Hand-over note after the visit

The customer is a small firm that builds survey aircraft to order for land surveyors and quarries, about 60 a year. Their sites have no runway, and multicopters cover too little ground per charge. They need an electric fixed-wing survey drone that takes off and lands vertically.

What they asked for:

- **Camera:** their mapping camera, looking straight down. Body 98 × 70 × 42 mm, lens 60 mm across and 33 mm long, 480 g, ISO 1222 tripod socket (1/4-20). Payload up to 1.5 kg, camera included.
- **Take-off mass:** 12 kg with that camera.
- **Flight:** 150 minutes of survey lines near 20 m/s, landing with 10% charge left.
- **Hover:** 3 minutes per flight at full payload, with a fifth of the charge left. At most 2,750 W with the survey camera aboard.
- **Gusts:** vertical thrust of at least 1.5 times the weight at full payload.
- **Supply:** their chargers take 22.2 V lithium packs. Vertical flight must run on 44.4 V.
- **Size:** span up to 3.2 m. Taken apart for the van, nothing longer than 1.7 m.
- **Field assembly:** one person with one small key. Nothing that comes off for transport may be connected in the wrong place.
- **Landing:** 1 m/s onto hard ground without damage.
- **Weather:** -20 to 45 °C, dust and drizzle.
- **Mapping:** photo positions good to a few centimetres.

Cost: they want to build it for under €9,000 without the camera. They will put no more than €10,000 into tooling altogether, because each order is sold before it is built and details change between customers.

Processes and suppliers are open.

The designer's answer:

**1. Loads that the flight sets**

My weight list comes to 12.9 kg with the survey camera, and about 13.6 kg with leads, paint and glue. Full payload adds 1 kg, so I size for 14.6 kg. The main cases are:

- Hover: 14.6 × 9.81 / 4 = 36 N per rotor, 67 N at peak.
- A 3 g pull-up: 215 N of lift on each half wing.
- A 1 m/s landing: ½ × 14.6 × 1² = 7.3 J.

**2. Fixed lift rotors and a nose propeller**

Hover takes about ten times the power of cruise. Tilting rotors would have to suit both, and would add pivots that carry 67 N each. Four fixed rotors on four booms and one nose propeller need no pivots.

The rotors are 15 inch. At 13.6 kg the ideal power is 133^1.5 / √(2 × 1.2 × 0.45) = 1,480 W, or about 2,900 W at 51% overall efficiency. Rotors of 13 inch would need 15/13 of that, 3,350 W. Each axis leans 5° outward, so that thrust adds to the rotor's torque in yaw.

**3. Two kinds of cells**

Two 5 Ah packs in series give 44.4 V for lift, and one 30 Ah pack gives 22.2 V for cruise. Each lift pack holds 111 Wh in 720 g, the cruise pack 666 Wh in 2,550 g. All 888 Wh in high-current cells would weigh 5.8 kg instead of 4.0 kg. The packs lie in the nose, where they balance the tail.

**4. Printed shells over carbon tubes**

Laminated sandwich shells would be lighter. But there are about twenty shell shapes, and a mould for each would use up the tooling money. The shells are therefore powder-printed PA12, and those of wing, tail and booms have bought carbon tubes inside. The available printers set a limit of 600 mm per section. The price is mass.

**5. A long wing that may grow**

Span is 2.9 m and area about 0.69 m². At 20 m/s and 14.6 kg the lift coefficient is 143 / (240 × 0.69) = 0.86. A 2.4 m wing would pack smaller, but has (2.9/2.4)² = 1.46 times the induced drag.

The main spar is a 24 × 20 mm tube. At 3 g it sees 215 N × 0.60 m = 129 N m at the outer wing screws, which is 184 MPa.

Nylon moves and carbon hardly does: 546 mm × 40 K × 0.12 mm/(m K) = 2.6 mm inward at -20 °C, and 1.6 mm outward at 45 °C. With 1.4 mm of print tolerance I leave 4 and 3 mm. The spar is bonded over its middle 80 mm only. An aluminium yoke on each end slides on two pins, so the spar still resists the booms' twist.

**6. Joints that one person can make**

Each outer wing slides on with a 20 mm carbon joiner and a dowel. Its connector mates on the way, and a hand screw locks it.

Each boom is a 28 mm square carbon arm that plugs 66 mm into a sleeve in the wing, with a blind-mating connector inside and one M3 screw. All four connectors have the same pin-out, so each has a coding pin in a different corner. A wrong boom stops 13 mm short; the socket's nose is only 8.5 mm long, so no pole touches.

At 67 N the arm's weakest section, at the controller window, sees 67 × 194 mm = 13.0 N m, about 33 MPa.

**7. Torque at each axis**

- **Lift rotors:** 50 N takes 1.2 N m, so the front pair, which carries about 52% of the weight, needs about 0.89 N m at full payload, and 1.34 N m for 1.5 times the weight. Direct motors 28 mm high, rated 0.9 and peaking at 1.2 N m, would fall a tenth short of that. These are 33 mm high, with a stator 17.5 mm long instead of 12.5, and weigh 62 g more each. They are rated 1.2 and peak at 1.6 N m, which is 67 N at about 10,300 rpm. At 290 rpm/V, packs that sag to 39 V still give 11,300 rpm without load. The 67 N thrust is small for the lower 6 × 15 × 5 mm ball bearing, which takes it all: a quarter of its static rating of about 500 N is 125 N.
- **Cruise propeller:** cruise takes 12 A × 22.2 V = 266 W, and 85% of that at 5,400 rpm is 0.40 N m, against 0.8 rated. It stands on a 3 mm aluminium firewall with four screws.
- **Control surfaces:** the elevator is the worst, at 240 Pa × 0.544 m × 0.0025 m² × 0.4 = 0.13 N m. The servos give 0.5 N m through 18 mm horns.

**8. Landing low**

Tall legs would cost mass and drag. The belly stands 23 mm up on a cellular buffer under the packs and two rubber feet on an aluminium leaf spring. At 1 m/s I expect about 11 mm and 700 N at the nose, and 12 mm and 250 N at each rear foot. The spring then sees 250 × 120 / 141 mm³ = 213 MPa at its screw holes. At 1.5 m/s, with about 380 N, that becomes 323 MPa, which would bend 6061 for good, so it is 7075.

An upright propeller blade would reach 118 mm below the floor. A Hall switch and a magnet in the hub let the controller park it level.

**9. Camera, compass and cables**

The camera hangs on four rubber dampers under a plywood tray. Two plywood ribs carry that tray to the frames. Bump stops catch the bracket after 2 mm.

The RTK satellite receiver with its compass sits on its own belly hatch, 0.4 m behind the power board. Lift leads run beside their returns, so their fields largely cancel there. Leads rise into the wing and enter the boom sleeves through grommets. Pitot and static hoses meet at the airspeed sensor on the tray.

**Making**

- **Shells, hatches, latches, control surfaces, carriers:** PA12 powder printing. Walls are 0.9 to 1.6 mm, and every hollow needs a way out for powder.
- **Frames, trays, ribs:** 3 mm plywood, laser-cut, with tabs and slots where they join each other.
- **Flat aluminium pieces:** laser-cut; sliding eyes are reamed. The camera bracket has one bend.
- **Propeller adapter, wing locks, joiner nuts:** turned.
- **Cooling plates:** sawn from heat sink profile.
- **Pads, pack buffers, servo covers, camera window:** laser-cut.
- **Latch springs:** coiled from stainless wire.
- **Power board:** four layers of heavy copper.
- **Bought:** tubes, motors, propellers, controllers, servos, packs, electronics, hinges, feet, connectors and fasteners.

**Assembly and service**

1. Bond the mid frame, the tray with its electronics and the front frame into the centre fuselage. Add the gear spring, nose, rear frame, tail cone and fin.
2. Fit the tailplane, the camera and the belly hatches.
3. Slide both centre wing halves over the spar. Add yokes and boom sockets, then fix the wing with four M5 screws.
4. Plug in the booms and outer wings.
5. Fit the cruise motor through the deck hatch, then the packs, the hatch and the propellers.

The packs lift out together by one strap. The tray's units come out through the opening under the wing.

**Check**

- **Camera and 1.5 kg payload:** the camera fits, its lens 9 mm above the window. Damping at 1.5 kg is to be tested.
- **Mass 12 kg:** missed, about 13.6 kg. The wing and tail shells must become foam cores, hot-wired without moulds, under glass cloth, and the three fuselage shells glass laminates, if the tooling money allows their moulds. Whether that saves 1.6 kg, plus what heavier packs add, has to be worked out, and the balance with it.
- **150 minutes near 20 m/s:** missed. 666 Wh × 0.9 / 286 W (266 W for cruise, 20 W for electronics) = 126 minutes. It takes 286 W × 2.5 h / 0.9 = 794 Wh, before the lift packs' heater and any added weight. A 40 Ah cruise pack allows 888 Wh × 0.9 / 2.5 h = 320 W, but is 0.85 kg heavier and 23 mm taller, so the deck hatch must rise; whether 320 W is enough has to be measured in flight.
- **Hover for 3 minutes:** to be tested. With the larger cruise pack, full payload makes 15.45 kg: 2,900 W × (15.45/13.6)^1.5 / 44.4 V = 79 A, which 4 Ah from warm packs feeds for 3.0 minutes. That leaves no margin, and sag below 44.4 V draws more current, so the lift packs must grow or the shells get lighter first; the hover current then has to be measured.
- **Hover power 2,750 W:** missed, about 2,900 W. Reaching 12 kg cures it: 2,900 W × (12/13.6)^1.5 = 2,400 W.
- **Thrust 1.5 times the weight:** met, by calculation. The front pair allows 2 × 67 N / 0.52 = 258 N, or 1.80 times the 143 N at full payload, and the propellers are rated 70 N. Thrust of 1.5 times the weight takes 2,900 W × (1.5 × 14.6/13.6)^1.5 = 5,930 W, or 152 A at 39 V; the packs give 225 A, and their plugs carry 180 A for a minute. With the larger cruise pack it weighs 152 N, hovers at 0.89 × 152/143 = 0.95 N m in front, and has 1.70 times the weight.
- **44.4 V from 22.2 V packs:** met, 2 × 22.2 V in series.
- **Span:** met, 2.9 m of 3.2 m. **Longest piece:** met, the fuselage at 1.5 m of 1.7 m.
- **One person, one key:** met, a 2 mm key for the four boom screws. **No wrong connection:** met for the booms and outer wings, which are all that must come off for the van. The wrong outer wing would lie upside down, with its dowel 14 mm off its hole.
- **Landing at 1 m/s:** to be tested. The estimate leaves about 12 mm under the belly.
- **-20 to 45 °C:** not shown for the wing's movement: heat and print tolerance together use all of its play, and damp swells nylon too, so the yokes' pockets must be deepened by that swelling, which has to be worked out. Missed for the lift packs: they cool for two and a half hours before the landing, so they need insulation and a heater, whose power has to be worked out from a test in the cold. The cruise pack in the cold is to be tested, and so are packs, motors and controllers in a full hover at 45 °C.
- **Dust and drizzle:** to be tested. The lift motors are open and drain through their pods, and no sealing is specified for the servos. They must be of a sealed kind, and the power board, which lies in the cooling air, lacquered.
- **Photo positions:** to be tested. At 20 m/s a millisecond is 20 mm, and the camera's one signal core can't both trigger it and report the exposure, so its lead needs another core.
- **Cost:** not costed. Printed shells, bought tubes and laser-cut frames serve it, but before release the parts have to be priced against the €9,000, and the moulds for lighter fuselage shells against the €10,000.

The mass of the nylon shells adds to the misses in mass, flight time and hover power. A second weak spot is the nylon wing's twist: I estimate that the booms see-saw near 9 Hz, which the autopilot must filter. The filter slows its answer to gusts, so a steady hover is to be tested on a tether before release.

To the buyer: the model that follows doesn't yet have the lighter shells, the larger cruise pack or the heated lift packs. Please hold its release for all three: a safe landing in frost depends on the heating, and your 12 kg and 150 minutes on the other two. The smaller changes named under Check must be made before release too.

design.py (build123d, millimetres) builds the pieces and their assembly, and ends with product, the parts list, where each made piece names the folder of its shop programs. Its other words: bodies: what moves as one, the first standing still; joins: how the copies of a body hold; joints: a tree, each at 0 in the pose drawn; after: joints that move first; loose: taken away before the rest moves; stops: copies that meet at the end of a range; loops: pins that close a linkage; springs: their two ends; cables: drawn only; order: each copy with the way it comes from, and how far; show: about six seconds of the product at work; in_place: wound, tied or threaded where it sits; yearly: how many are made in a year; spec: the ratings, loads, sizes and flows of such a product; aside: pushed off its place meanwhile; drives: what moves each axis; tools: tool points with their payload; balances: it walks, flies, swims or balances. Part 1 of 5:

FILE: design.py
"""Lift-plus-cruise survey drone. X forward, Y to the left wing, Z up. Heights count from a datum under the belly, which the feet hold RIDE above the floor."""

import math
from bisect import bisect
from collections import namedtuple
from functools import cache
from itertools import accumulate

from build123d import *


GLUE = 0.2  # bond line of spigots and tubes
PLAY = 0.3  # of pins and tubes in sintered holes
SEAM_GAP = 0.5  # round hatches and covers, and between sintered faces that slide
CHAMFER = 0.5  # lead-in of bores, spigots and turned ends
PLY = 3  # frames and trays
PLATE, BRACKET_T, THICK_PLATE = 2.28, 1.9, 3.04  # aluminium stock
CLEAR = {2: 2.4, 3: 3.4, 4: 4.5, 5: 5.5}  # clearance holes of metric screws
COUNTERSINK = 6.72  # ISO 10642 M3
PILOT, LARGE_PILOT = 1.8, 2.3  # for the 2.2 and 2.9 mm tapping screws
INSERTS, INSERT_FLANGE = {4: (5.6, 8, 7.1), 5: (6.4, 9.5, 7.9)}, 1  # flanged heat-set inserts: their maker's hole, length and flange
WASHERS = {4: (4.3, 9, 0.8), 5: (5.3, 10, 1), 6: (6.4, 12, 1.6)}  # ISO 7089

# Fuselage: x, half width, belly, widest line, deck, fullness above and below
FUSELAGE = [
    (-1047, 3, 146, 149, 152, 2, 2),
    (-1044, 8, 140, 149, 159, 2, 2),
    (-1034, 13, 135, 150, 165, 2, 2),
    (-1005, 15, 131, 149, 167, 2, 2),
    (-900, 20, 117, 141, 164, 2.1, 2.1),
    (-720, 31, 95, 128, 160, 2.2, 2.2),
    (-560, 48, 72, 114, 157, 2.6, 2.6),
    (-400, 70, 49, 103, 156, 2.9, 2.9),
    (-270, 85, 33, 96, 159, 3.2, 3.1),
    (-170, 93, 24, 94, 164, 3.4, 3.1),
    (-40, 100, 15, 96, 177, 3.6, 3.1),
    (110, 103, 8, 95, 182, 3.6, 3.1),
    (220, 100, 5, 90, 175, 3.4, 3.1),
    (300, 87, 6, 83, 161, 2.8, 2.8),
    (355, 67, 13, 79, 145, 2.5, 2.5),
    (390, 48, 28, 78, 126, 2.2, 2.2),
    (406, 34, 43, 78, 112, 2.1, 2.1),
    (413, 23, 56, 79, 102, 2, 2),
]
TAIL_END, NOSE_END = FUSELAGE[0][0], FUSELAGE[-1][0]
SHELL, NOSE_SHELL, CONE_SHELL, KEEL = 1.3, 1.6, 1.6, 2.4  # the nose carries the packs, and the slim cone the tail
FRONT_SEAM, REAR_SEAM, LAP = 72, -450, 10
THRUST_Z, NOSE_HOLE, NOSE_WALL_X = 79, 40, 400.5
GILLS, GILL_WIDTH, GILL_Z = [(353, 84), (371, 68), (387, 46)], 5.5, 76  # x and height of each cooling slot
CHIN_SEAM_X, CHIN_SEAM_TOP, CHIN_SEAM = 276, 64, (0.8, 0.5)  # a fine joint line runs round the chin, so wide and deep
FIREWALL_X, FIREWALL_HUB = 343, 28  # its front face, on which the cruise motor stands
PILLAR_R, PILLAR_D, PILLAR_WEB = 35, 12, 2  # four round the motor carry the firewall
DECK_HATCH, DECK = [(116, -78), (321, -66), (321, 66), (116, 78)], (110, 250)  # wide enough for fingers beside the packs
BELLY_HATCH = [(-69, -66), (59, -66), (59, 66), (-69, 66)]
HATCH_CORNER, LEDGE, NAIL_NOTCH = 12, 5, (218, 73)
BELLY_SCREWS = [(x, y) for x in (-63, 53) for y in (-30, 30)]
GNSS_X, GNSS, GNSS_Z = -385, (50, 16), 53  # the satellite receiver and its compass ride on a hatch of their own, far from the lift current and the radios
GNSS_HATCH, GNSS_SCREWS = [(GNSS_X + x, y) for x, y in ((-40, -34), (40, -34), (40, 34), (-40, 34))], [(GNSS_X + x, 0) for x in (-34, 34)]
HATCHES_BELOW, HATCH_SCREWS = (BELLY_HATCH, GNSS_HATCH), [*BELLY_SCREWS, *GNSS_SCREWS]
SADDLE_BEAM_X, SADDLE_BEAM_DEPTH = -85, 18  # a beam from flank to flank carries the bosses of the rear wing screws; its rear face
SADDLE_FLOOR, SADDLE_WINDOWS = 3, [(-79, 66, 52), (-150, SADDLE_BEAM_X, 36)]  # rear, front, half width
FRONT_FRAME, MID_FRAME, REAR_FRAME = FRONT_SEAM + LAP, -175, REAR_SEAM - LAP - PLY  # rear faces
OUTLET_X, OUTLET_D, OUTLET_PITCH, DRAIN = -247, 14, 24, 7  # cooling air and water leave through the belly
STATIC_PORT, HOSE_D = (-330, 100), 4  # in the left flank

# Undercarriage: a cellular buffer under the packs, and two feet on a leaf spring under the mid frame. The belly stands 23 above the floor
RIDE = 18
NOSE_FOOT_X, NOSE_FOOT_D, NOSE_FOOT_H, NOSE_FOOT_BULGE = 217.5, 40, 36, 6  # a landing at 1 m/s takes 11 mm and 700 N, one at 1.5 m/s 16 mm
FOOT_D, FOOT_H, CUP_WALL = 22, 24, 2
FOOT_THREAD, FOOT_PITCH, FOOT_STUD = 4, 0.7, 10  # each foot screws into an end of the spring
GEAR_X, GEAR_HALF, GEAR_T, GEAR_ROOT, GEAR_WAIST = -182, 160, 6.35, 26, 11
GEAR_SEAT_Y, GEAR_PAD, GEAR_HOLE = 40, (GEAR_ROOT, 16, 2), 5  # the spring rocks on rubber pads as it bends
GEAR_KEEL, GEAR_KEEL_TOP, GEAR_KEEL_END, LIMBER_D = 3, 62, -290, 5  # a keel over each seat is bonded to the back of the mid frame, and takes the drag of a foot
NOSE_FOOT_Z, GEAR_Z = NOSE_FOOT_H - RIDE, FOOT_H - RIDE
GEAR_SEAT_Z = GEAR_Z + GEAR_T + GEAR_PAD[2]

# Hatch latches: the lip's place on the deck, the slope toward the hatch, its heading, the slider's length, and the hatch's ramp and its root under the lip
Latch = namedtuple("Latch", "x z slope heading length ramp drop")
FRONT_LATCH, REAR_LATCH = Latch(317.5, 157.5, 19, 180, 51, 65, 3.4), Latch(119.5, 182.3, 0, 0, 27, 75, 2.2)
LATCH_WIDTH, LATCH_T, LATCH_BITE, LATCH_TRAVEL = 41, 2, 3.5, 4
RAMP_WIDTH, RAMP_RUN = 12, 3.4
STEM, STEM_WIDTH, STEM_DEPTH = (-13, -6.5), 6, 9  # from the lip
LATCH_SPRING = dict(wire=0.5, outer=5, active_coils=8, free_length=17.7, fitted_length=11)  # 5 N shut, 8 N open
SPRING_POCKET = LATCH_SPRING["outer"] + 2 * PLAY

# Wing: a flat-bottomed section. A rib is its place along the span, leading edge, chord, height and thickness ratio
Rib = namedtuple("Rib", "y le chord z thick flat")
SPAN, WING_Z, JOINT_Y, PANEL_SEAM = 2900, 165, 590, 1130
ROOT = Rib(JOINT_Y, 94, 265, WING_Z, 0.117, True)
TIP = Rib(1420, 61, 185, 185, 0.117, True)
WING_TIP = (SPAN / 2 - TIP.y, 74, 96)  # reach of the rounding, and how far it draws both edges in
SKIN, WEB, RIB, EDGE, FLAT_FROM = 0.9, 0.9, 1.2, 1.2, 0.25
NOSE_WEB, MAIN_WEB, REAR_WEB, LEAD_LANE = 0.01, 0.4, 54, 0.57  # parts of the chord; the rear web in mm from the trailing edge
CENTRE_RIBS, INNER_RIBS, OUTER_RIBS = (170, 280, 390), (668, 825, 895, 965, 1035, 1105), (1175, 1245, 1316)  # one stands behind each hinge
FRONT_WAY, REAR_WAY, WAY_Z, WAY_HIGH = (50, 68), (-66, -14), 176.5, 15  # lanes of the harness in the centre wing
SPAR_X, SPAR_Z, SPAR_D, SPAR_BORE = 25, 180.5, 24, 20
# Nylon grows with heat and carbon does not: the main spar is bonded in the middle collar only, and the wing slides along the rest of it.
# From -20 to 45 C the wing's ends move 2.6 inward and 1.6 outward, and the sintered length strays by 1.4
MIDDLE_COLLAR, SLIDE_IN, SLIDE_OUT = 40, 4, 3
SPAR_END = JOINT_Y - SLIDE_IN
YOKE_PLATE, YOKE_RING, YOKE_REACH, YOKE_EYE, YOKE_KEY, YOKE_PIN = 4.76, 28.4, 46, 10, 5, (4, 24)  # a yoke on each end of the spar slides on two pins, and takes the booms' twist into it
YOKE_BORE, YOKE_FLOOR, YOKE_PIN_END = YOKE_PIN[0] + 0.03, SPAR_END - YOKE_PLATE - SLIDE_OUT, JOINT_Y - 0.5
JOINER_D, JOINER_BORE, JOINER_IN, JOINER_OUT = 19.9, 16, 200, 160
OUTER_SPAR_X, OUTER_SPAR_D, OUTER_SPAR_BORE, OUTER_SPAR_END = 0, 16, 13, 1320
COLLAR_WALL, ROOT_COLLAR = 1.5, 40  # an outer wing's tubes are bonded in one collar each and slide in its ribs, as nylon grows with heat and carbon does not
WING_SCREWS = [(43, 70, 20), (-88, 48, 10)]  # x, y, and the length of the metal sleeve that the M5 screw clamps
SCREW_RIB = 2.4  # ties the rear screw's post to both webs and to the spar
WING_SLEEVE_D, WING_SCREW_REACH, HOSE_WAY = 7, 10, (-34, 64)
DOWEL_X, DOWEL_Z, DOWEL_D, SEAM_DOWEL_D, WING_PLUG_X, LEAD_Z = -102, 173.5, 6, 4, -56, 177
WING_PLUG, PITOT_Y = (16, 8, 12), 262  # between the wakes of the propeller and the front rotor
LOCK_Y, LOCK_Z = 487, 196.5
LOCK_SLOT = 13  # in the main spar: the lock goes with the wing as that slides
LOCK_RING, LOCK_SQUEEZE = 1.5, 0.22  # an O-ring under the shoulder keeps the lock from shaking loose
LOCK_GROOVE = (8.6, LOCK_RING * (1 - LOCK_SQUEEZE))  # the ring fills 80% of it
LOCK_SHANK, LOCK_HEAD, LOCK_HEIGHT, LOCK_HEAD_H = 10, 15, 24, 5
LOCK_THREAD, LOCK_PITCH, LOCK_LENGTH, LOCK_PLAIN, NUT_D, NUT_LENGTH = 5, 0.8, 22, 5, 15.875, 24  # the nut is 5/8 inch bar

# Booms: nylon fairings on square carbon arms, which plug into a carbon sleeve that the main spar passes through
BOOM_Y, BOOM_Z, BOOM_WALL, BOOM_SPIGOT, BOOM_RING = 530, 179, 1, 66, 9
SLEEVE, SLEEVE_BORE, ARM, ARM_BORE, TUBE_FLAT, ARM_SETBACK = 30, 28, 27.9, 26, 24, 39
BOOM_GAP, BOOM_SCREW_SLOT = 1, 5  # a boom stops on its connector's carriers: its fairing stays clear of the wing, and its screw always finds the nut
# The halves of the blind-mating connector: across, high and long; the plug's shroud takes the socket's nose before any pole meets
BOOM_PLUG, BOOM_SOCKET, CONNECTOR_FLANGE, SOCKET_NOSE, POLE_LENGTH = (17, 12, 16), (14.8, 9.8, 21), 2, 8.5, 7.5
POWER_POLES, SIGNAL_POLES = (3.5, 7.2, -1.5), (1, 2.4, 2.5)  # diameter, pitch, and height over the tube's axis; seen from the wing, plus and throttle lie on the right in every boom
SOCKET_FLOAT, SOCKET_GROOVE, CARRIER_SCREW_X = 0.6, 9.4, 4  # the socket floats so far each way; its groove and its carrier's screw, from the face
CARRIER_FLANGE, CARRIER_SPIGOT, SOCKET_CARRIER = 2, 8, BOOM_SOCKET[2] - SOCKET_NOSE
CODE_PIN, CODE_PIN_SEAT, CODE_CORNER, CODE_HOLE = (3, 20), 7, 9.3, 4  # each boom has its coding pin in another corner: a wrong one stops 13 short, before its poles touch
SLEEVE_WALL, LOOM_Z, AILERON_LEAD_Z = (SLEEVE - SLEEVE_BORE) / 2, 178.5, 174.5  # the leads enter the sleeve through grommets
# Rows as for the fuselage, outward from the wing; along the tubes, top and bottom lie 16.5 from their axis
BOOM = (18, 162.5, BOOM_Z, 195.5, 7, 7)
Arm = namedtuple("Arm", "rows motor seat screw controller heading")
FRONT_ARM = Arm([(150, *BOOM), (200, *BOOM), (355, *BOOM), (390, 21, 161, 178, 195.5, 7, 5.5), (422, 33, 158, 177, 195.5, 4.5, 3), (458, 41, 156, 178, 196, 3.5, 2.5),
                 (490, 37, 158, 178, 195, 3, 2.3), (511, 26, 163, 178, 191, 2.4, 2.1), (521, 15, 169, 178, 186, 2, 2), (525, 5, 175, 178, 181, 2, 2)], 457, 173, 126, 305, 0)
REAR_ARM = Arm([(182, *BOOM), (220, *BOOM), (345, *BOOM), (382, 21, 162.5, 181, 195.5, 7, 5), (414, 34, 162, 184, 196, 7, 3.2), (448, 42, 160, 187, 197, 7, 2.8),
                (474, 35, 164, 189, 197, 6, 2.5), (490, 21, 175, 191, 197, 4, 2.2), (498, 6, 189, 193, 196.5, 2.5, 2)], 448, 176, 172, 298, 180)
STUBS, BOOM_SCREW_Z = (-REAR_ARM.rows[0][0], FRONT_ARM.rows[0][0]), 173
BOOM_BLENDS = [[(-170.5, 9), (-145, 11), (-115, 9), (-85, 5.5), (-55, 1.6)], [(69, 1.2), (77, 3.6), (84, 5), (90, 4), (93, 1.5)]]  # x, and height over the wing
WELL_D, WELL_FLOOR, POD_RIM, MOTOR_PLATE_D = 70, 4, 196, 35
CANT = 5  # each rotor leans outward, so that its thrust adds to its torque in yaw
MOTOR_BOSS, POD_VENT, POD_SPOKE = 1, 58, 12  # air rises through the pod's floor and the motor
MOTOR_SPACER_D, MOTOR_SPACER = 5, MOTOR_BOSS + WELL_FLOOR  # the motor's screws clamp through metal
CONTROLLER, CONTROLLER_WINDOW = (60, 22, 11), (84, 23)  # the window leaves room for the leads to bend
COOLING_PLATE, COOLING_SCREWS, COOLING_FINS, COOLING_FIN = (106, 26, 1.6), 96, (4, 8.2, 12.4), (1.2, 5.5)  # 100 cm2 in the rotor's wash
ANCHOR_NUT = (10, 1, 5.5, 4)  # its foot and its barrel, across and high

# Tail
TAIL_ROOT, TAIL_TIP = Rib(0, -824, 212, 424, 0.09, False), Rib(294, -853, 141, 424, 0.09, False)
TAIL_CAP = (15, 38, 48)
CAP_SCREW_X, CAP_SCREW_IN, CAP_SCREW_DROP, CAP_TONGUE, TAIL_LANE = -910, 5, 4.6, (24, 8.5), (-935, -885, 6)
TAIL_SCREW_X, TAIL_RIBS = -874, (66, 133, 200)
TAIL_NOSE = 0.02  # the solid part of the chord at the leading edges of fin and tailplane
CAP_POCKETS, CAP_POCKET = ((-953, -925), (-895, -869)), (5, 9)  # either side of the cap's tongue; high and deep
TAIL_SLEEVE_D, TAIL_SLEEVE = 6, 12  # the M4 screw clamps through metal
TAIL_SPAR_X, TAIL_SPAR_D, TAIL_SPAR_HALF, FIN_POST_X, FIN_POST_D, FIN_LEAD_X = -863, 6, 260, -942, 8, -908
FIN_ROWS = (  # height, both edges, thickness
    (160, -708, -1013, 25), (348, -820, -1013, 19), (359, -826, -1032, 19.5), (370, -833, -1044, 21), (381, -839, -1046, 23), (392, -843, -1044, 27), (403, -842, -1040, 34), (413, -836, -1036, 43))


def fin_ribs(rows):
    return [Rib(z, le, le - te, 0, thick / (le - te), False) for z, le, te, thick in rows]


FIN = fin_ribs(FIN_ROWS)
FIN_SEAM, FIN_TOP = 176, FIN[-1].y
FIN_SKIN, FIN_SOCKET = 1, 1.5  # walls of the fin and of its socket
FIN_FLOOR, FIN_FLOOR_HOLE, ELEVATOR_LEAD_X = 2, 11, -860  # the floor of the fin's socket closes the tail cone against twist
FIN_BLEND = [(146, 20), (154, 13), (162, 6.5), (169, 2), (FIN_SEAM, 0)]  # height, and how much thicker than the fin

AILERON_Y, AILERON_SPAN, AILERON_CHORD, AILERON_R, AILERON_HINGES = 1035, 520, 46, 6.1, (-210, -70, 70, 210)
ELEVATOR_X, ELEVATOR_HALF, ELEVATOR_HORN, ELEVATOR_HINGES = -968, 272, 78, [side * y for y in TAIL_RIBS[::2] for side in (1, -1)]
RUDDER_X, RUDDER_LOW, RUDDER_HIGH, RUDDER_HORN, RUDDER_HINGES = -962, FIN_SEAM, 344, 268, (206, 318)
HINGE_D, HINGE_LEAF, KNUCKLE, HINGE_PIN, HINGE_BOSS = 3.2, 15, 4, 1.2, 9
HINGE_GAP, END_GAP, BLAST_HOLE = 0.6, 0.8, 4
SERVO, SERVO_NOSE, SERVO_SETBACK, SERVO_LUGS = (30, 33, 10), 7.5, 4.5, [(-10.5, -8), (25.5, -8)]
LEVER, PUSHROD, CLEVIS, LINK_EYE, LINK_PIN = 18, 52, 16, 2, 1.97  # reamed eyes: with the hinges, half a degree of play
CLEVIS_WIDTH, CLIP_GROOVE, CLIP_T = 5, 1.5, 0.4  # DIN 6799
COVER, COVER_CENTRE, COVER_T, COVER_SCREWS = (52, 56), (7.5, -18), 1, (45, 49)

# Outrunners: diameter, height, base, bolt circle, bolt, pitch, end of the shaft and its pilot, circle and number of the M3 holes in the bell, and width of a stator tooth
Motor = namedtuple("Motor", "d h base circle bolt pitch shaft_end pilot hub_circle hub_bolts tooth")
LIFT_MOTOR, CRUISE_MOTOR = Motor(62, 33, 5.5, 25, 3, 0.5, 39, 4, 12, 2, 5), Motor(50, 54, 8, 30, 4, 0.7, 62, 6, 18, 4, 3.8)
SHAFT_D, BEARING_D, BEARING_W, TUBE_D, TEETH, POLES = 6, 15, 5, 19, 12, 14  # 696 bearings
# Blades: radius, chord, thickness, height over the hub's seat
LIFT_BLADE = [(6, 15, 5, 4), (24, 19, 4.6, 4.2), (44, 31, 3.6, 5.5), (66, 36, 3.2, 7), (92, 33, 2.8, 9), (120, 27, 2.3, 11.5), (146, 21, 1.9, 14), (170, 15, 1.5, 16.5), (190, 8, 1.2, 19)]
CRUISE_BLADE = [(7, 18, 10, 7), (28, 21, 9, 7), (55, 30, 6.5, 7), (85, 36, 5.4, 7), (115, 35, 4.6, 7), (145, 30, 3.8, 7), (175, 23, 3, 7), (200, 16, 2.2, 7), (215, 10, 1.5, 7)]
LIFT_PITCH, CRUISE_PITCH = 127, 254
ROTOR_HUB, ROTOR_HUB_H, ROTOR_PILOT, ROTOR_BOLTS = 24, 8, LIFT_MOTOR.pilot, LIFT_MOTOR.hub_circle  # two M3 beside a 4 mm pilot
PROP_HUB, PROP_HUB_H, PROP_ANGLE = 28, 14, -6
ADAPTER_D, ADAPTER_SEAT, ADAPTER_COLLAR, ADAPTER_H = 30, 26, 23, 30
PROP_PILOT, PROP_PILOT_H, PROP_BOLTS, PROP_THREAD, PROP_DRILLED = 8, 10, 18, 11, 14  # two M4 beside an 8 mm pilot hold the blades in line with the parking magnet
PILOT_D, ADAPTER_BORE, ADAPTER_DRILL, ADAPTER_DRILLED = PROP_PILOT - 0.04, 9, 5.8, 9.6
PARKING_Z, PARKING_GAP, PARKING_MAGNET, MAGNET_HOLE, PARKING_SENSOR = 5.5, 2, (4, 2), 4.1, (4, 5, 4)  # they meet when the blades lie level
# Lift drives: name, boom, side, sense of turning, angle of the blades
LIFTS = [("front right", FRONT_ARM, -1, 1, 84), ("front left", FRONT_ARM, 1, -1, 96), ("rear right", REAR_ARM, -1, -1, 56), ("rear left", REAR_ARM, 1, 1, -24)]

# Battery bay
BATTERY_Z, BATTERY_SCREWS, STRAPS, STRAP_WIDTH = 25, [(x, y) for x in (135, 295) for y in (-30, 30)], (185, 250), 20
CRUISE_PACK, CRUISE_PACK_X, LIFT_PACK, LIFT_PACK_X = (188, 96, 70), 220, (148, 47, 44), 200
HANDLE_X, HANDLE, BATTERY_PAD = 215, (70, 18), (75, 88)  # the lifting strap passes between two pads, under the middle of the packs' weight
STOP_X, STOP_TABS, STOP_TAB = CRUISE_PACK_X + CRUISE_PACK[0] / 2, (-22, 22), 20
BUFFER, BUFFER_Z = (40, 52, 20), (40, 108)  # foam behind the packs, and ahead of the lift packs
CRUISE_CONTROLLER, CRUISE_CONTROLLER_X = (32, 58, 18), 339
# Sockets face upward beside the packs, under the hatch: plug, pitch of the pins, body under the flange, pitch of the screws
Socket = namedtuple("Socket", "plug pins body screws")
QS8, XT90 = Socket((32, 15, 26), 16, (32, 15, 16), 44), Socket((21, 10, 18), 11, (42, 16, 30), 52)
SOCKET_Z, SOCKET_FLANGE, SOCKET_Y, LIFT_SOCKET_X, POWER_MODULE_X = 118, 2, 60, 158, 218
SOCKET_RIB, SOCKET_TIP, SOCKET_HAUNCH = 12, 8, (34, 52)  # each bracket sweeps from its tip into a rib on the flank, which takes the push of a plug
SOCKET_EARS = [(x + way * kind.screws / 2, side * SOCKET_Y) for kind, x, side in ((QS8, LIFT_SOCKET_X, -1), (QS8, LIFT_SOCKET_X, 1), (XT90, POWER_MODULE_X, -1)) for way in (1, -1)]

# Avionics bay
TRAY_Z, TRAY_HALF, TRAY_TABS, TAB = 119, 82, (-55, 55), 20
TRAY_RIB, TRAY_RIB_END, TRAY_RIB_TAPER, TRAY_RIB_TAB, TRAY_RIB_TABS = 24, 14, 50, 8, (-130, 0)  # one stands under each row of the tray's tabs, and carries the payload to both frames
GROMMET_HOLE, GROMMET_BORE, TAIL_LEADS_Z = 12, 8, 136
BOARD, BOARD_X, BOARD_T, BOARD_SPACER, BOARD_HOLES = (94, 66), 18, 1.6, 6, [(x, y) for x in (-18, 18) for y in (-28, 28)]
SPACER_STUD, SPACER_THREAD = 8, 5
BOARD_CORNER, BOARD_HOLE, BOARD_FEED, INLET_HOLE, XT60_HOLE = 3, 3.2, (-41, 0), 4.4, 4.5
BOARD_OUTLETS, BOARD_INLETS, XT60_PINS, XT60 = [(x, y) for x in (38, -38) for y in (-24, 24)], [(22, -16), (22, 16)], 7.2, (15.6, 8.2, 24)
AERIAL_X, AERIAL_D, AERIAL_LENGTH, SWITCH_WALL = -10, 6, 83, 5
AUTOPILOT, AUTOPILOT_X, FOAM = (37, 84, 18), -57.5, 3
RADIO_AT, RECEIVER_AT, REGULATOR_AT, BUZZER_AT, SWITCH_AT = (-111, 19), (-111, -22), (5, -64), (-92, -62), (-20, 92)  # all come out through the saddle
CAMERA, CAMERA_X, LENS_D, LENS_H, WINDOW_D, WINDOW_T = (70, 98, 42), -5, 60, 33, 58, 2
DAMPERS, DAMPER_D, DAMPER_H = [(x, y) for x in (-42, 42) for y in (-40, 40)], 10, 10  # beside the camera, where a driver reaches them through the belly hatch
BRACKET_X, BRACKET_REACH, BRACKET_LEG, BRACKET_R, BRACKET_WINDOW = 100, CAMERA[1] / 2, 36, 2, (54, 54, 10)
# Two bump stops hang through the bracket: they catch it after 2 mm, with the lens still 7 above its window, and keep it if a damper tears
BUMP_STOPS, BUMP_POST, BUMP_HOLE, BUMP_PAD = [(x, 0) for x in (-43, 43)], (5, 16), 8, (12, 2)
# ISO 1222 tripod socket, 1/4-20 and 5.5 deep; over its washer the screw stands out 4.4. The slot lets the camera's back lie on the bracket, which keeps it from turning
TRIPOD_DROP, TRIPOD_DEPTH, TRIPOD_SLOT = BRACKET_T + 21, 5.5, (8.8, 6.8)

UP = (Align.CENTER, Align.CENTER, Align.MIN)
DOWN = (Align.CENTER, Align.CENTER, Align.MAX)
OVER = Rot(180, 0, 0)
FAIRING = 40  # close rows between two given ones


# ---------------------------------------------------------------- outer shapes


def block(x0, x1, y0, y1, z0, z1):
    return Solid.make_box(x1 - x0, y1 - y0, z1 - z0, Plane((x0, y0, z0)))


def rod(d, start, end):
    way = Vector(end) - Vector(start)
    return Solid.make_cylinder(d / 2, way.length, Plane(start, z_dir=way))


def post(d, x, y, z0, z1):
    return rod(d, (x, y, z0), (x, y, z1))


def lead_in(d, mouth, way):
    """The chamfer at the mouth of a bore that runs along way."""
    way = Vector(way).normalized()
    return Solid.make_cone(d / 2 + CHAMFER + 1, d / 2 - 0.2, CHAMFER + 1.2, Plane(Vector(mouth) - way, z_dir=way))


def mix(a, b, t):
    return [p + (q - p) * t for p, q in zip(a, b)]


@cache
def faired(rows):
    """Close rows on curves that pass through the given ones and never overshoot them."""
    steps = [math.hypot(b[0] - a[0], max(abs(q - p) for p, q in zip(a[1:5], b[1:5]))) for a, b in zip(rows, rows[1:])]
    rates = [[(q - p) / h for p, q in zip(a, b)] for a, b, h in zip(rows, rows[1:], steps)]
    slopes = [rates[0], *([2 * p * q / (p + q) if p * q > 0 else 0 for p, q in zip(a, b)] for a, b in zip(rates, rates[1:])), rates[-1]]
    fine = [[(1 + 2 * t) * (1 - t) ** 2 * a + t * (1 - t) ** 2 * h * p + t * t * (3 - 2 * t) * b + t * t * (t - 1) * h * q for a, b, p, q in zip(rows[k], rows[k + 1], slopes[k], slopes[k + 1])]
            for k, h in enumerate(steps) for t in (i / FAIRING for i in range(FAIRING))]
    return [*fine, list(rows[-1])]


def row_at(rows, x, inset=0):
    """The row at x, drawn in by a wall."""
    fine = faired(tuple(rows))
    k = min(max(bisect([r[0] for r in fine], x), 1), len(fine) - 1)
    a, b = fine[k - 1], fine[k]
    row = mix(a, b, (x - a[0]) / (b[0] - a[0]))
    for i, way in ((1, -1), (2, 1), (4, -1)):
        row[i] += way * inset * math.hypot(1, (b[i] - a[i]) / (b[0] - a[0]))
    return row


def arch(half, rise, fullness, count=16):
    """Evenly spaced points over half a superellipse."""
    turns = [k * math.pi / 400 for k in range(401)]
    fine = [(half * math.copysign(abs(math.cos(t)) ** (2 / fullness), math.cos(t)), rise * (math.sin(t) ** (2 / fullness) if 0 < k < 400 else 0)) for k, t in enumerate(turns)]
    run = [0, *accumulate(math.dist(a, b) for a, b in zip(fine, fine[1:]))]
    spots = [(bisect(run, s := run[-1] * k / count) - 1, s) for k in range(1, count)]
    return [fine[0], *(mix(fine[i], fine[i + 1], (s - run[i]) / (run[i + 1] - run[i])) for i, s in spots), fine[-1]], run[-1] / count


def hoop(x, half, low, mid, high, above, below):
    edges = []
    for rise, fullness in ((high - mid, above), (low - mid, below)):
        points, step = arch(half, rise, fullness)
        ways = [Vector(0, 0, way * math.copysign(step, rise)) for way in (1, -1)]
        edges.append(Edge.make_spline([Vector(x, y, mid + z) for y, z in points], ways, parameters=list(range(len(points))), scale=False))
    return Wire(edges)


def hull(rows, x0, x1, inset=0, step=16):
    """The smooth body through the rows from x0 to x1, or the room inside a wall."""
    fine = [row_at(rows, x0 + (x1 - x0) * k / 400, inset) for k in range(401)]
    run = [0, *accumulate(math.hypot(b[0] - a[0], 2 * max(abs(q - p) for p, q in zip(a[1:5], b[1:5]))) for a, b in zip(fine, fine[1:]))]
    count = max(round(run[-1] / step), 2)
    spots = [(bisect(run, s := run[-1] * k / count) - 1, s) for k in range(1, count)]
    places = [x0, *(fine[i][0] + (x1 - x0) / 400 * (s - run[i]) / (run[i + 1] - run[i]) for i, s in spots), x1]
    return Solid.make_loft([hoop(*row_at(rows, x, inset)) for x in places])


def belly(x, y):
    _, half, low, mid, _, _, fullness = row_at(FUSELAGE, x)
    return mid - (mid - low) * (1 - abs(y / half) ** fullness) ** (1 / fullness)


def rib_at(a, b, y):
    t = (y - a.y) / (b.y - a.y)
    _, le, chord, z, depth = mix((*a[:4], a.thick * a.chord), (*b[:4], b.thick * b.chord), t)
    return Rib(y, le, chord, z, depth / chord, a.flat)


def height(rib, u, side):
    """The upper (1) or lower (-1) surface at u of the chord."""
    depth = rib.thick * rib.chord
    full = 10 * depth * (0.2969 * u**0.5 - 0.126 * u - 0.3516 * u**2 + 0.2843 * u**3 - 0.1036 * u**4) + EDGE * u
    if rib.flat:
        return rib.z + 0.3 * depth * max(1 - (u / FLAT_FROM) ** 0.5, 0) ** 2.5 + full * (side > 0)
    return rib.z + side * full / 2


def part_of_chord(rib, x):
    return (rib.le - x) / rib.chord


def aerofoil(rib, count=12):
    last = round(count * FLAT_FROM**0.5) if rib.flat else count
    points = [Vector(rib.le - rib.chord * (k / count) ** 2, rib.y, height(rib, (k / count) ** 2, 1 if k < 0 else -1)) for k in range(-count, last + 1)]
    corners = [points[-1], *[Vector(rib.le - rib.chord, rib.y, rib.z)] * rib.flat, points[0]]
    return Wire([Edge.make_spline(points, parameters=list(range(len(points)))), *(Edge.make_line(a, b) for a, b in zip(corners, corners[1:]))])


def panel(*ribs):
    return Solid.make_loft([aerofoil(rib) for rib in ribs], ruled=True)


def rounded_tip(rib, reach, front, back, count=24):
    """Ribs that close a tip."""
    ribs, depth, last = [], rib.thick * rib.chord, math.radians(82)
    for k in range(count + 1):
        turn = last * k / count
        lost = 1 - math.cos(turn)
        chord = rib.chord - front * lost**1.6 - back * lost**2.7
        ribs.append(Rib(rib.y + reach * math.sin(turn) / math.sin(last), rib.le - front * lost**1.6, chord, rib.z + rib.flat * 0.45 * depth * lost, depth * (1 - lost) / chord, rib.flat))
    return ribs


def cell(ribs, front, back, skin=SKIN):
    """The room between the skins along the ribs. front and back give its ends on a rib, as parts of the chord."""
    wires = []
    for rib in ribs:
        sides = []
        for side in (1, -1):
            spots = [root**2 for root in (front(rib) ** 0.5 + (back(rib) ** 0.5 - front(rib) ** 0.5) * k / 6 for k in range(7))]
            slopes = [(height(rib, u + 0.001, side) - height(rib, u - 0.001, side)) / (0.002 * rib.chord) for u in spots]
            sides.append([Vector(rib.le - rib.chord * u, rib.y, height(rib, u, side) - side * skin * math.hypot(1, s)) for u, s in zip(spots, slopes)])
        top, low = sides
        wires.append(Wire([Edge.make_spline(top, parameters=list(range(7))), Edge.make_line(top[-1], low[-1]), Edge.make_spline(low[::-1], parameters=list(range(7))), Edge.make_line(low[0], top[0])]))
    return Solid.make_loft(wires, ruled=True)


def aft(u, plus=0):
    """A place along the chord: u of it, and so many mm further aft."""
    return lambda rib: u + plus / rib.chord


def at_x(x):
    return lambda rib: part_of_chord(rib, x)


def centre_rib(y):
    return ROOT._replace(y=y)


def outer_rib(y):
    return rib_at(ROOT, TIP, y)


def tail_rib(y):
    return rib_at(TAIL_ROOT, TAIL_TIP, abs(y))._replace(y=y)


def fin_rib(z):
    k = min(max(bisect([rib.y for rib in FIN], z), 1), len(FIN) - 1)
    return rib_at(FIN[k - 1], FIN[k], z)


UPRIGHT = Rot(90, 0, 0)  # stands the fin's ribs up


def smooth(ribs):
    return Solid.make_loft([aerofoil(rib) for rib in ribs])


def straight(outline, way):
    return Solid.extrude(Face(outline), way)


def square_bar(size, x0, x1, y=0, z=BOOM_Z):
    """The outside or the bore of a boom's tube."""
    with BuildPart() as bar:
        with BuildSketch(Plane.YZ.offset(x0)):
            with Locations((y, z)):
                RectangleRounded(size, size, (size - TUBE_FLAT) / 2)
        extrude(amount=x1 - x0)
    return bar.part


def square_lead_in(size, x, way, y=0):
    with BuildPart() as mouth:
        with BuildSketch(Plane((x, y, BOOM_Z), x_dir=(0, 1, 0), z_dir=(way, 0, 0))):
            RectangleRounded(size + CHAMFER, size + CHAMFER, (size + CHAMFER - TUBE_FLAT) / 2)
        extrude(amount=1.5, taper=15)
    return mouth.part


def collar(d, start, end):
    """The sleeve that a spar is bonded or slides in, and its web to both skins."""
    with BuildPart() as sleeve:
        add(rod(d + 2 * (GLUE + COLLAR_WALL), start, end))
        add(block(start[0] - d / 8, start[0] + d / 8, start[1], end[1], 100, 300))
    return sleeve.part


def insert_hole(d):
    """Its mouth on z = 0."""
    hole, length, flange = INSERTS[d]
    with BuildPart() as way:
        add([post(hole, 0, 0, -length - 2, 0), post(flange + 0.2, 0, 0, -INSERT_FLANGE, 1)])
    return way.part


def hatch_prism(corners, grow, z0, z1):
    with BuildPart() as prism:
        with BuildSketch(Plane.XY.offset(z0)) as plan:
            Polygon(*corners, align=None)
            fillet(plan.vertices(), HATCH_CORNER)
            if grow:
                offset(amount=grow)
        extrude(amount=z1 - z0)
    return prism.part


def lane(x0, x1, y0, y1, z, high):
    """A round-cornered way through ribs."""
    with BuildPart() as way:
        with BuildSketch(Plane.XZ.offset(-y1)):
            with Locations(((x0 + x1) / 2, z)):
                RectangleRounded(x1 - x0, high, 0.3 * high)
        extrude(amount=y1 - y0)
    return way.part


def slab(y0, y1):
    return block(-1200, 300, y0, y1, -100, 500)


def mid_point(rib, u):
    return Vector(rib.le - u * rib.chord, rib.y, (height(rib, u, 1) + height(rib, u, -1)) / 2)


def blade(rows, pitch, hand):
    """One twisted blade along X that lifts toward Z; hand 1 turns anticlockwise."""
    wires, reach = [], rows[-1][0]
    for r, chord, depth, z in rows:
        twist = math.atan(pitch / (2 * math.pi * max(r, 0.36 * reach))) * min(r / (0.22 * reach), 1)
        shaped = min(max(r / (0.16 * reach) - 0.6, 0), 1)
        points = []
        for k in range(13):
            along, across = -math.cos(k * math.pi / 6), math.sin(k * math.pi / 6)
            u = chord / 2 * along
            v = depth / 2 * across * (1 + 0.4 * along * shaped) + 0.035 * chord * (1 - along**2) * shaped + 0.25 * (1 - k / 6)
            points.append(Vector(r, hand * (u * math.cos(twist) - v * math.sin(twist)), z + u * math.sin(twist) + v * math.cos(twist)))
        wires.append(Wire([Edge.make_spline(points, parameters=list(range(13))), Edge.make_line(points[-1], points[0])]))
    return Solid.make_loft(wires)


# ---------------------------------------------------------------- places that several pieces share


def latch_place(latch):
    """The middle of the slider's lip, X toward the hatch."""
    return Pos(latch.x, 0, latch.z) * Rot(0, 0, latch.heading) * Rot(0, -latch.slope, 0)


def pod_place(arm, side):
    """The motor's seat, in its boom's axes."""
    lean = side * CANT * math.cos(math.radians(arm.heading))
    return Pos(arm.motor, 0, POD_RIM) * Rot(-lean, 0, 0) * Pos(0, 0, arm.seat - POD_RIM)


def arm_ends(arm):
    return arm.rows[0][0] - BOOM_SPIGOT, arm.motor - ARM_SETBACK


def carrier_screw_x(arm):
    return arm_ends(arm)[0] - CARRIER_FLANGE - CARRIER_SCREW_X


STANCE = Pos(0, 0, RIDE)  # stands the aircraft on the floor
SLEEVE_WAYS = [*((BOARD_X + x, LOOM_Z) for x, _ in BOARD_OUTLETS[::2]), (WING_PLUG_X, AILERON_LEAD_Z)]  # front boom, rear boom, aileron
CARRIER_SCREWS = (carrier_screw_x(FRONT_ARM), -carrier_screw_x(REAR_ARM))
YOKE_PINS = [SPAR_X + way * YOKE_REACH for way in (1, -1)]
CRUISE = Pos(FIREWALL_X, 0, THRUST_Z) * Rot(0, -90, 0) * OVER  # the cruise motor's seat, Z forward and Y to the right
PILLARS = [CRUISE * place * OVER for place in PolarLocations(PILLAR_R, 4, 45).local_locations]
GEAR_SEATS = [Pos(GEAR_X, side * GEAR_SEAT_Y, GEAR_SEAT_Z) for side in (1, -1)]
SENSOR_Y, MAGNET_SEAT = ADAPTER_D / 2 + PARKING_GAP, Pos(0, ADAPTER_D / 2 - GLUE, PARKING_Z) * Rot(90, 0, 0)

# A control surface: its hinge line at the horn (X forward, Y along the line), its sections (y, nose radius, chord, drop of the edge),
# its hinges, how far outside the line the servo cover lies, and its throw
Control = namedtuple("Control", "place sections hinges depth throw")


def aileron_hinge():
    inner, outer, middle = (Vector(rib.le - rib.chord, rib.y, rib.z) for rib in (ROOT, TIP, outer_rib(AILERON_Y)))
    along = (outer - inner).normalized()
    up = Vector(1, 0, 0).cross(along).normalized()
    forward = along.cross(up)
    return Plane(middle + forward * AILERON_CHORD + up * AILERON_R, x_dir=forward, z_dir=up).location


def behind(rib, x, origin):
    return rib.y - origin, height(rib, part_of_chord(rib, x), 1) - rib.z, x - rib.le + rib.chord, 0


AILERON = Control(aileron_hinge(), [(way * AILERON_SPAN / 2, AILERON_R, AILERON_CHORD, EDGE / 2 - AILERON_R) for way in (-1, 1)], AILERON_HINGES, AILERON_R, 20)
ELEVATOR = Control(Pos(ELEVATOR_X, ELEVATOR_HORN, TAIL_ROOT.z), [behind(tail_rib(y), ELEVATOR_X, ELEVATOR_HORN) for y in (-ELEVATOR_HALF, 0, ELEVATOR_HALF)],
                   [y - ELEVATOR_HORN for y in ELEVATOR_HINGES], 9.8, 20)
RUDDER = Control(Pos(RUDDER_X, RUDDER_HORN, 0), [behind(fin_rib(z), RUDDER_X, RUDDER_HORN) for z in (RUDDER_LOW, RUDDER_HIGH)], [z - RUDDER_HORN for z in RUDDER_HINGES], 11.2, 25)
COVER_Z = -SERVO[2] / 2 - 0.5  # inner face of the cover, from the servo's shaft
HORN_TAB, HORN_SEAT = (-24, -4), -1
COVER_HOLES = [(COVER_CENTRE[0] + i * COVER_SCREWS[0] / 2, COVER_CENTRE[1] + j * COVER_SCREWS[1] / 2) for i in (-1, 1) for j in (-1, 1)]
SERVO_LEAD = Vector(SERVO[0] / 2 - SERVO_NOSE, -SERVO_SETBACK - SERVO[1], 0)
OUTER_SPAR = [mid_point(rib, part_of_chord(rib, OUTER_SPAR_X)) for rib in (outer_rib(JOINT_Y + 1), outer_rib(OUTER_SPAR_END))]
SPAR_WAY = (OUTER_SPAR[1] - OUTER_SPAR[0]).normalized()
SEAM_DOWEL = mid_point(outer_rib(PANEL_SEAM), 0.68)
POST_FOOT, POST_TOP = 129, FIN_TOP + 8
POST_ROOM = 3  # over the post in the tailplane: the fin shrinks along it in the cold
STATIC_Y = row_at(FUSELAGE, STATIC_PORT[0])[1]
SWITCH_Y = math.ceil(row_at(FUSELAGE, SWITCH_AT[0])[1]) + 0.5


def servo_shaft(control):
    """The servo's shaft in the plane of its arm, from the hinge. Arm and horn are a parallelogram."""
    z = COVER_T - COVER_Z - control.depth
    return Pos(math.sqrt(PUSHROD**2 - z**2), 0, z)


def section_at(control, y):
    k = min(max(bisect([s[0] for s in control.sections], y), 1), len(control.sections) - 1)
    a, b = control.sections[k - 1], control.sections[k]
    return mix(a, b, (y - a[0]) / (b[0] - a[0]))


def cove(control):
    """The room that a control surface swings in."""
    wires = []
    for y, r, _, _ in control.sections:
        lip = math.sqrt((r + HINGE_GAP) ** 2 - (r - 1.2) ** 2)
        corners = [Vector(x, y, z) for x, z in ((lip, 1.2 - r), (lip, -14), (-110, -14), (-110, 14), (lip, 14), (lip, r - 1.2))]
        wires.append(Wire([Edge.make_three_point_arc(corners[-1], (r + HINGE_GAP, y, 0), corners[0]), *(Edge.make_line(a, b) for a, b in zip(corners, corners[1:]))]))
    return control.place * Solid.make_loft(wires, ruled=True)


def hinge_bosses(control):
    return [control.place * block(0, HINGE_LEAF + 3, y - HINGE_BOSS / 2, y + HINGE_BOSS / 2, -15, 15) for y in control.hinges]


def hinge_holes(control):
    r, holes = HINGE_D / 2 + GLUE, []
    for y in control.hinges:
        mouth = section_at(control, y)[1] + HINGE_GAP + GLUE
        holes.append(Pos(0, y, 0) * Rot(0, 90, 0) * turned([(0, 0), (r + CHAMFER, 0), (r + CHAMFER, mouth), (r, mouth + CHAMFER), (r, HINGE_LEAF + 1), (0, HINGE_LEAF + 1)]))
    return [control.place * hole for hole in holes]


def droop(control):
    """A hinge's moving leaf follows the middle of its surface."""
    _, _, chord, drop = control.sections[0]
    return Rot(0, math.degrees(math.atan2(drop, chord)), 0)


def servo_frame(control, proud=0):
    with BuildPart() as frame:
        with BuildSketch(Plane.XY.offset(COVER_Z - COVER_T - proud)):
            with Locations(COVER_CENTRE):
                RectangleRounded(COVER[0] + 3.4, COVER[1] + 3.4, 5.2)
        extrude(amount=SERVO[2] + 3.3 + proud)
    return control.place * servo_shaft(control) * frame.part


def servo_pocket(control):
    with BuildPart() as pocket:
        with BuildSketch(Plane.XY.offset(COVER_Z)):
            with Locations(COVER_CENTRE):
                RectangleRounded(COVER[0] - 8, COVER[1] - 8, 7)
            with Locations(*COVER_HOLES):
                Circle(3.2, mode=Mode.SUBTRACT)
        extrude(amount=SERVO[2] + 0.8)
        for x, y in SERVO_LUGS:
            side = math.copysign(1, x)
            add(block(*sorted((x - side * 2.6, x + side * 6)), y - SERVO_SETBACK - 3, y - SERVO_SETBACK + 3, 1, 9), mode=Mode.SUBTRACT)
            add(post(PILOT, x, y - SERVO_SETBACK, 0, 8))
        with BuildSketch(Plane.XY.offset(COVER_Z)):
            with Locations(COVER_CENTRE):
                RectangleRounded(COVER[0] + 2 * SEAM_GAP, COVER[1] + 2 * SEAM_GAP, 3.2 + SEAM_GAP)
        extrude(amount=-4)
        for x, y in COVER_HOLES:
            add(post(PILOT, x, y, COVER_Z - 1, COVER_Z + 7))
        add(rod(7, SERVO_LEAD + (0, -12, 0.5), SERVO_LEAD + (0, 0, 0.5)))
    return control.place * servo_shaft(control) * pocket.part


# ---------------------------------------------------------------- fuselage


@cache
def nose_hull(inset=0):
    return hull(FUSELAGE, FRONT_SEAM - bool(inset), NOSE_WALL_X if inset else NOSE_END, inset, step=20)


@cache
def centre_hull(inset=0):
    return hull(FUSELAGE, REAR_SEAM + 6 * bool(inset), FRONT_SEAM - 4 * bool(inset), inset, step=50)

def wing_bed():
    """What the wing takes out of the deck. Its nose tucks under the deck's lip."""
    with BuildPart() as bed:
        add(straight(aerofoil(ROOT._replace(y=-150, le=ROOT.le + SEAM_GAP)), (0, 300, 0)))
        add(block(-400, 0, -150, 150, WING_Z, 300))
    return bed.part


def under_wing(z):
    return block(ROOT.le - ROOT.chord - 6, ROOT.le + 3, -150, 150, z, 300)


def latch_recess(latch):
    return latch_place(latch) * block(-latch.length - LATCH_TRAVEL - 0.5, 0.5, -LATCH_WIDTH / 2 - SEAM_GAP, LATCH_WIDTH / 2 + SEAM_GAP, 0, 10)


def socket_bracket(x, y):
    """Carries one ear of a battery socket from a rib, which runs up the flank from the bilge to the hatch's rim."""
    flank, foot = math.copysign(110, y), SOCKET_Z - SOCKET_TIP - SOCKET_HAUNCH[1]
    with BuildPart() as bracket:
        add(block(x - KEEL / 2, x + KEEL / 2, *sorted((y, flank)), 0, 200))
        add(straight(hoop(x - KEEL, *row_at(FUSELAGE, x, SOCKET_RIB)[1:]), (2 * KEEL, 0, 0)), mode=Mode.SUBTRACT)
        with BuildSketch(Plane.YZ.offset(x)):
            Polygon((y, SOCKET_Z), (flank, SOCKET_Z), (flank, foot), (y, foot), align=None)
            with Locations((y, foot)):
                Ellipse(*SOCKET_HAUNCH, mode=Mode.SUBTRACT)
        extrude(amount=KEEL / 2, both=True)
        add([post(9, x, y, SOCKET_Z - 9.5, SOCKET_Z), block(x - 4, x + 4, *sorted((y, flank)), SOCKET_Z - NOSE_SHELL, SOCKET_Z)])
    return bracket.part


def motor_pillars():
    with BuildPart() as pillars:
        with BuildSketch(Plane(CRUISE)):
            with PolarLocations(PILLAR_R, 4, 45):
                Circle(PILLAR_D / 2)
                Rectangle(45, PILLAR_WEB, align=(Align.MIN, Align.CENTER))
        extrude(amount=NOSE_END - FIREWALL_X)
    return pillars.part


def nose_foot_cup(wall, top):
    """The buffer is bonded in its floor, and has room to bulge below."""
    r = NOSE_FOOT_D / 2 + GLUE + wall
    return Pos(NOSE_FOOT_X, 0) * turned([(0, 0), (r + NOSE_FOOT_BULGE / 2, 0), (r + NOSE_FOOT_BULGE / 2, NOSE_FOOT_Z - 10), (r, NOSE_FOOT_Z - 3), (r, top), (0, top)])


def make_nose():
    with BuildPart() as room:
        add(nose_hull(NOSE_SHELL))
        add(hatch_prism(DECK_HATCH, 4, *DECK).cut(nose_hull(SHELL + 2.2)), mode=Mode.SUBTRACT)  # rim of the hatch
        add(under_wing(WING_Z - SADDLE_FLOOR), mode=Mode.SUBTRACT)
        for latch in (FRONT_LATCH, REAR_LATCH):
            add(latch_place(latch) * block(-latch.length - LATCH_TRAVEL - 2, -LATCH_BITE - 1, -23, 23, -3.2, 9), mode=Mode.SUBTRACT)
            add(latch_place(latch) * block(-26.5, -LATCH_BITE - 0.5, -8, 8, -STEM_DEPTH, 9), mode=Mode.SUBTRACT)
        add([post(10, x, y, 0, BATTERY_Z - PLY) for x, y in BATTERY_SCREWS], mode=Mode.SUBTRACT)
        add([block(FRONT_FRAME + PLY + 1, x, y - KEEL / 2, y + KEEL / 2, 0, BATTERY_Z - 2 * PLY) for x, y in BATTERY_SCREWS[2:]], mode=Mode.SUBTRACT)  # keels under the tray
        add(nose_foot_cup(CUP_WALL, BATTERY_Z - PLY), mode=Mode.SUBTRACT)
        add(block(NOSE_FOOT_X - KEEL / 2, NOSE_FOOT_X + KEEL / 2, -110, 110, 0, BATTERY_Z - PLY), mode=Mode.SUBTRACT)  # spreads a landing into keels, flanks and the tray's whole width
        add([socket_bracket(x, y) for x, y in SOCKET_EARS], mode=Mode.SUBTRACT)
        add(motor_pillars(), mode=Mode.SUBTRACT)
    with BuildPart() as nose:
        add(nose_hull())
        add([latch_place(latch) * block(-latch.length, -LATCH_BITE - 0.5, -LATCH_WIDTH / 2, LATCH_WIDTH / 2, -3, 1) for latch in (FRONT_LATCH, REAR_LATCH)])
        add(room.part, mode=Mode.SUBTRACT)
        add(hatch_prism(DECK_HATCH, 0, *DECK).cut(nose_hull(SHELL + 0.05)), mode=Mode.SUBTRACT)
        add(hatch_prism(DECK_HATCH, -LEDGE, SOCKET_Z + 1, DECK[1]), mode=Mode.SUBTRACT)
        add(block(NAIL_NOTCH[0] - 7, NAIL_NOTCH[0] + 7, NAIL_NOTCH[1] - 3.5, NAIL_NOTCH[1] + 1, *DECK).cut(nose_hull(SHELL + 1)), mode=Mode.SUBTRACT)  # a nail lifts the hatch here
        add(wing_bed(), mode=Mode.SUBTRACT)
        for latch in (FRONT_LATCH, REAR_LATCH):
            side, notch = (STEM_WIDTH + SEAM_GAP + PLAY) / 2, RAMP_WIDTH / 2 + SEAM_GAP
            add(latch_recess(latch), mode=Mode.SUBTRACT)
            add(latch_place(latch) * block(-LATCH_BITE - 0.8, 2 * LEDGE, -notch, notch, -STEM_DEPTH - 1, 1), mode=Mode.SUBTRACT)  # the hatch's ramp passes the ledge
            add(latch_place(latch) * block(STEM[0] - LATCH_TRAVEL, STEM[1], -side, side, -STEM_DEPTH - 1, 1), mode=Mode.SUBTRACT)
            add(latch_place(latch) * block(STEM[0] - LATCH_SPRING["fitted_length"], STEM[0], -SPRING_POCKET / 2, SPRING_POCKET / 2, -SPRING_POCKET, 1), mode=Mode.SUBTRACT)
            add(latch_place(latch) * post(DRAIN, sum(STEM) / 2, 0, -200, -100), mode=Mode.SUBTRACT)  # drain, which also lets a driver reach the keeper's screw
        for side in (1, -1):
            for x, high in GILLS:
                with BuildSketch(Plane.XZ.offset(side * (row_at(FUSELAGE, x)[1] - 18))):
                    with Locations((x, GILL_Z)):
                        SlotOverall(high, GILL_WIDTH, rotation=90)
                extrude(amount=30 * side, mode=Mode.SUBTRACT)
        floor = straight(hoop(CHIN_SEAM_X - 1, *row_at(FUSELAGE, CHIN_SEAM_X + CHIN_SEAM[0] / 2, CHIN_SEAM[1])[1:]), (3, 0, 0))
        add(block(CHIN_SEAM_X, CHIN_SEAM_X + CHIN_SEAM[0], -110, 110, 0, CHIN_SEAM_TOP).cut(floor), mode=Mode.SUBTRACT)
        add(rod(NOSE_HOLE, (NOSE_WALL_X - 1, 0, THRUST_Z), (NOSE_END + 1, 0, THRUST_Z)), mode=Mode.SUBTRACT)
        wide, long, deep = PARKING_SENSOR
        add(block(NOSE_WALL_X - 1, NOSE_WALL_X + deep, -SENSOR_Y - long - 9, -SENSOR_Y, THRUST_Z - wide / 2 - GLUE, THRUST_Z + wide / 2 + GLUE), mode=Mode.SUBTRACT)  # parking sensor and its lead
        add([pillar * insert_hole(4) for pillar in PILLARS], mode=Mode.SUBTRACT)
        add(nose_foot_cup(0, NOSE_FOOT_Z), mode=Mode.SUBTRACT)
        add([post(4, x, y, BATTERY_Z - PLY - 7.5, BATTERY_Z) for x, y in BATTERY_SCREWS], mode=Mode.SUBTRACT)
        add([post(4, x, y, SOCKET_Z - 7.5, SOCKET_Z + 1) for x, y in SOCKET_EARS], mode=Mode.SUBTRACT)
    return nose.part


def hatch_ramp(latch):
    """Hangs under an end of the hatch, and pushes the latch's lip aside as the hatch goes down."""
    edge, root = SEAM_GAP - LATCH_BITE, -latch.drop
    foot, long = root - RAMP_RUN * math.tan(math.radians(latch.ramp)), RAMP_RUN + 5
    with BuildPart() as ramp:
        with BuildSketch(Plane.XZ):
            Polygon((edge, root + 1), (edge, root), (edge + RAMP_RUN, foot), (edge + RAMP_RUN + 2, foot), (edge + long, root + 1 + long * math.tan(math.radians(latch.slope))), align=None)
        extrude(amount=RAMP_WIDTH / 2, both=True)
    return Pos(latch.x, 0, latch.z) * Rot(0, 0, latch.heading) * ramp.part


def make_deck_hatch():
    with BuildPart() as hatch:
        add(hatch_prism(DECK_HATCH, -SEAM_GAP, *DECK))
        add(nose_hull(), mode=Mode.INTERSECT)
        add(nose_hull(SHELL), mode=Mode.SUBTRACT)
        add(latch_place(FRONT_LATCH) * block(1 - LATCH_BITE, 1, -10, 10, -1.8, -PLAY))  # strike under the front latch's lip
        add([hatch_ramp(latch) for latch in (FRONT_LATCH, REAR_LATCH)])
    return hatch.part


def belly_screw_z(x, y):
    return round(belly(x, y) - 0.6, 1)


def gear_keel(y):
    """Runs aft from the mid frame and fades into the belly. Water passes under it, behind the frame's ring."""
    with BuildPart() as keel:
        with BuildSketch(Plane.XZ.offset(-y)):
            Polygon((MID_FRAME, 0), (MID_FRAME, GEAR_KEEL_TOP), (GEAR_X, GEAR_KEEL_TOP), (GEAR_KEEL_END, belly(GEAR_KEEL_END, y) + 2 * SHELL), (GEAR_KEEL_END, 0), align=None)
            with Locations((GEAR_X, belly(GEAR_X, y) + SHELL)):
                Circle(LIMBER_D / 2, mode=Mode.SUBTRACT)
        extrude(amount=GEAR_KEEL / 2, both=True)
    return keel.part
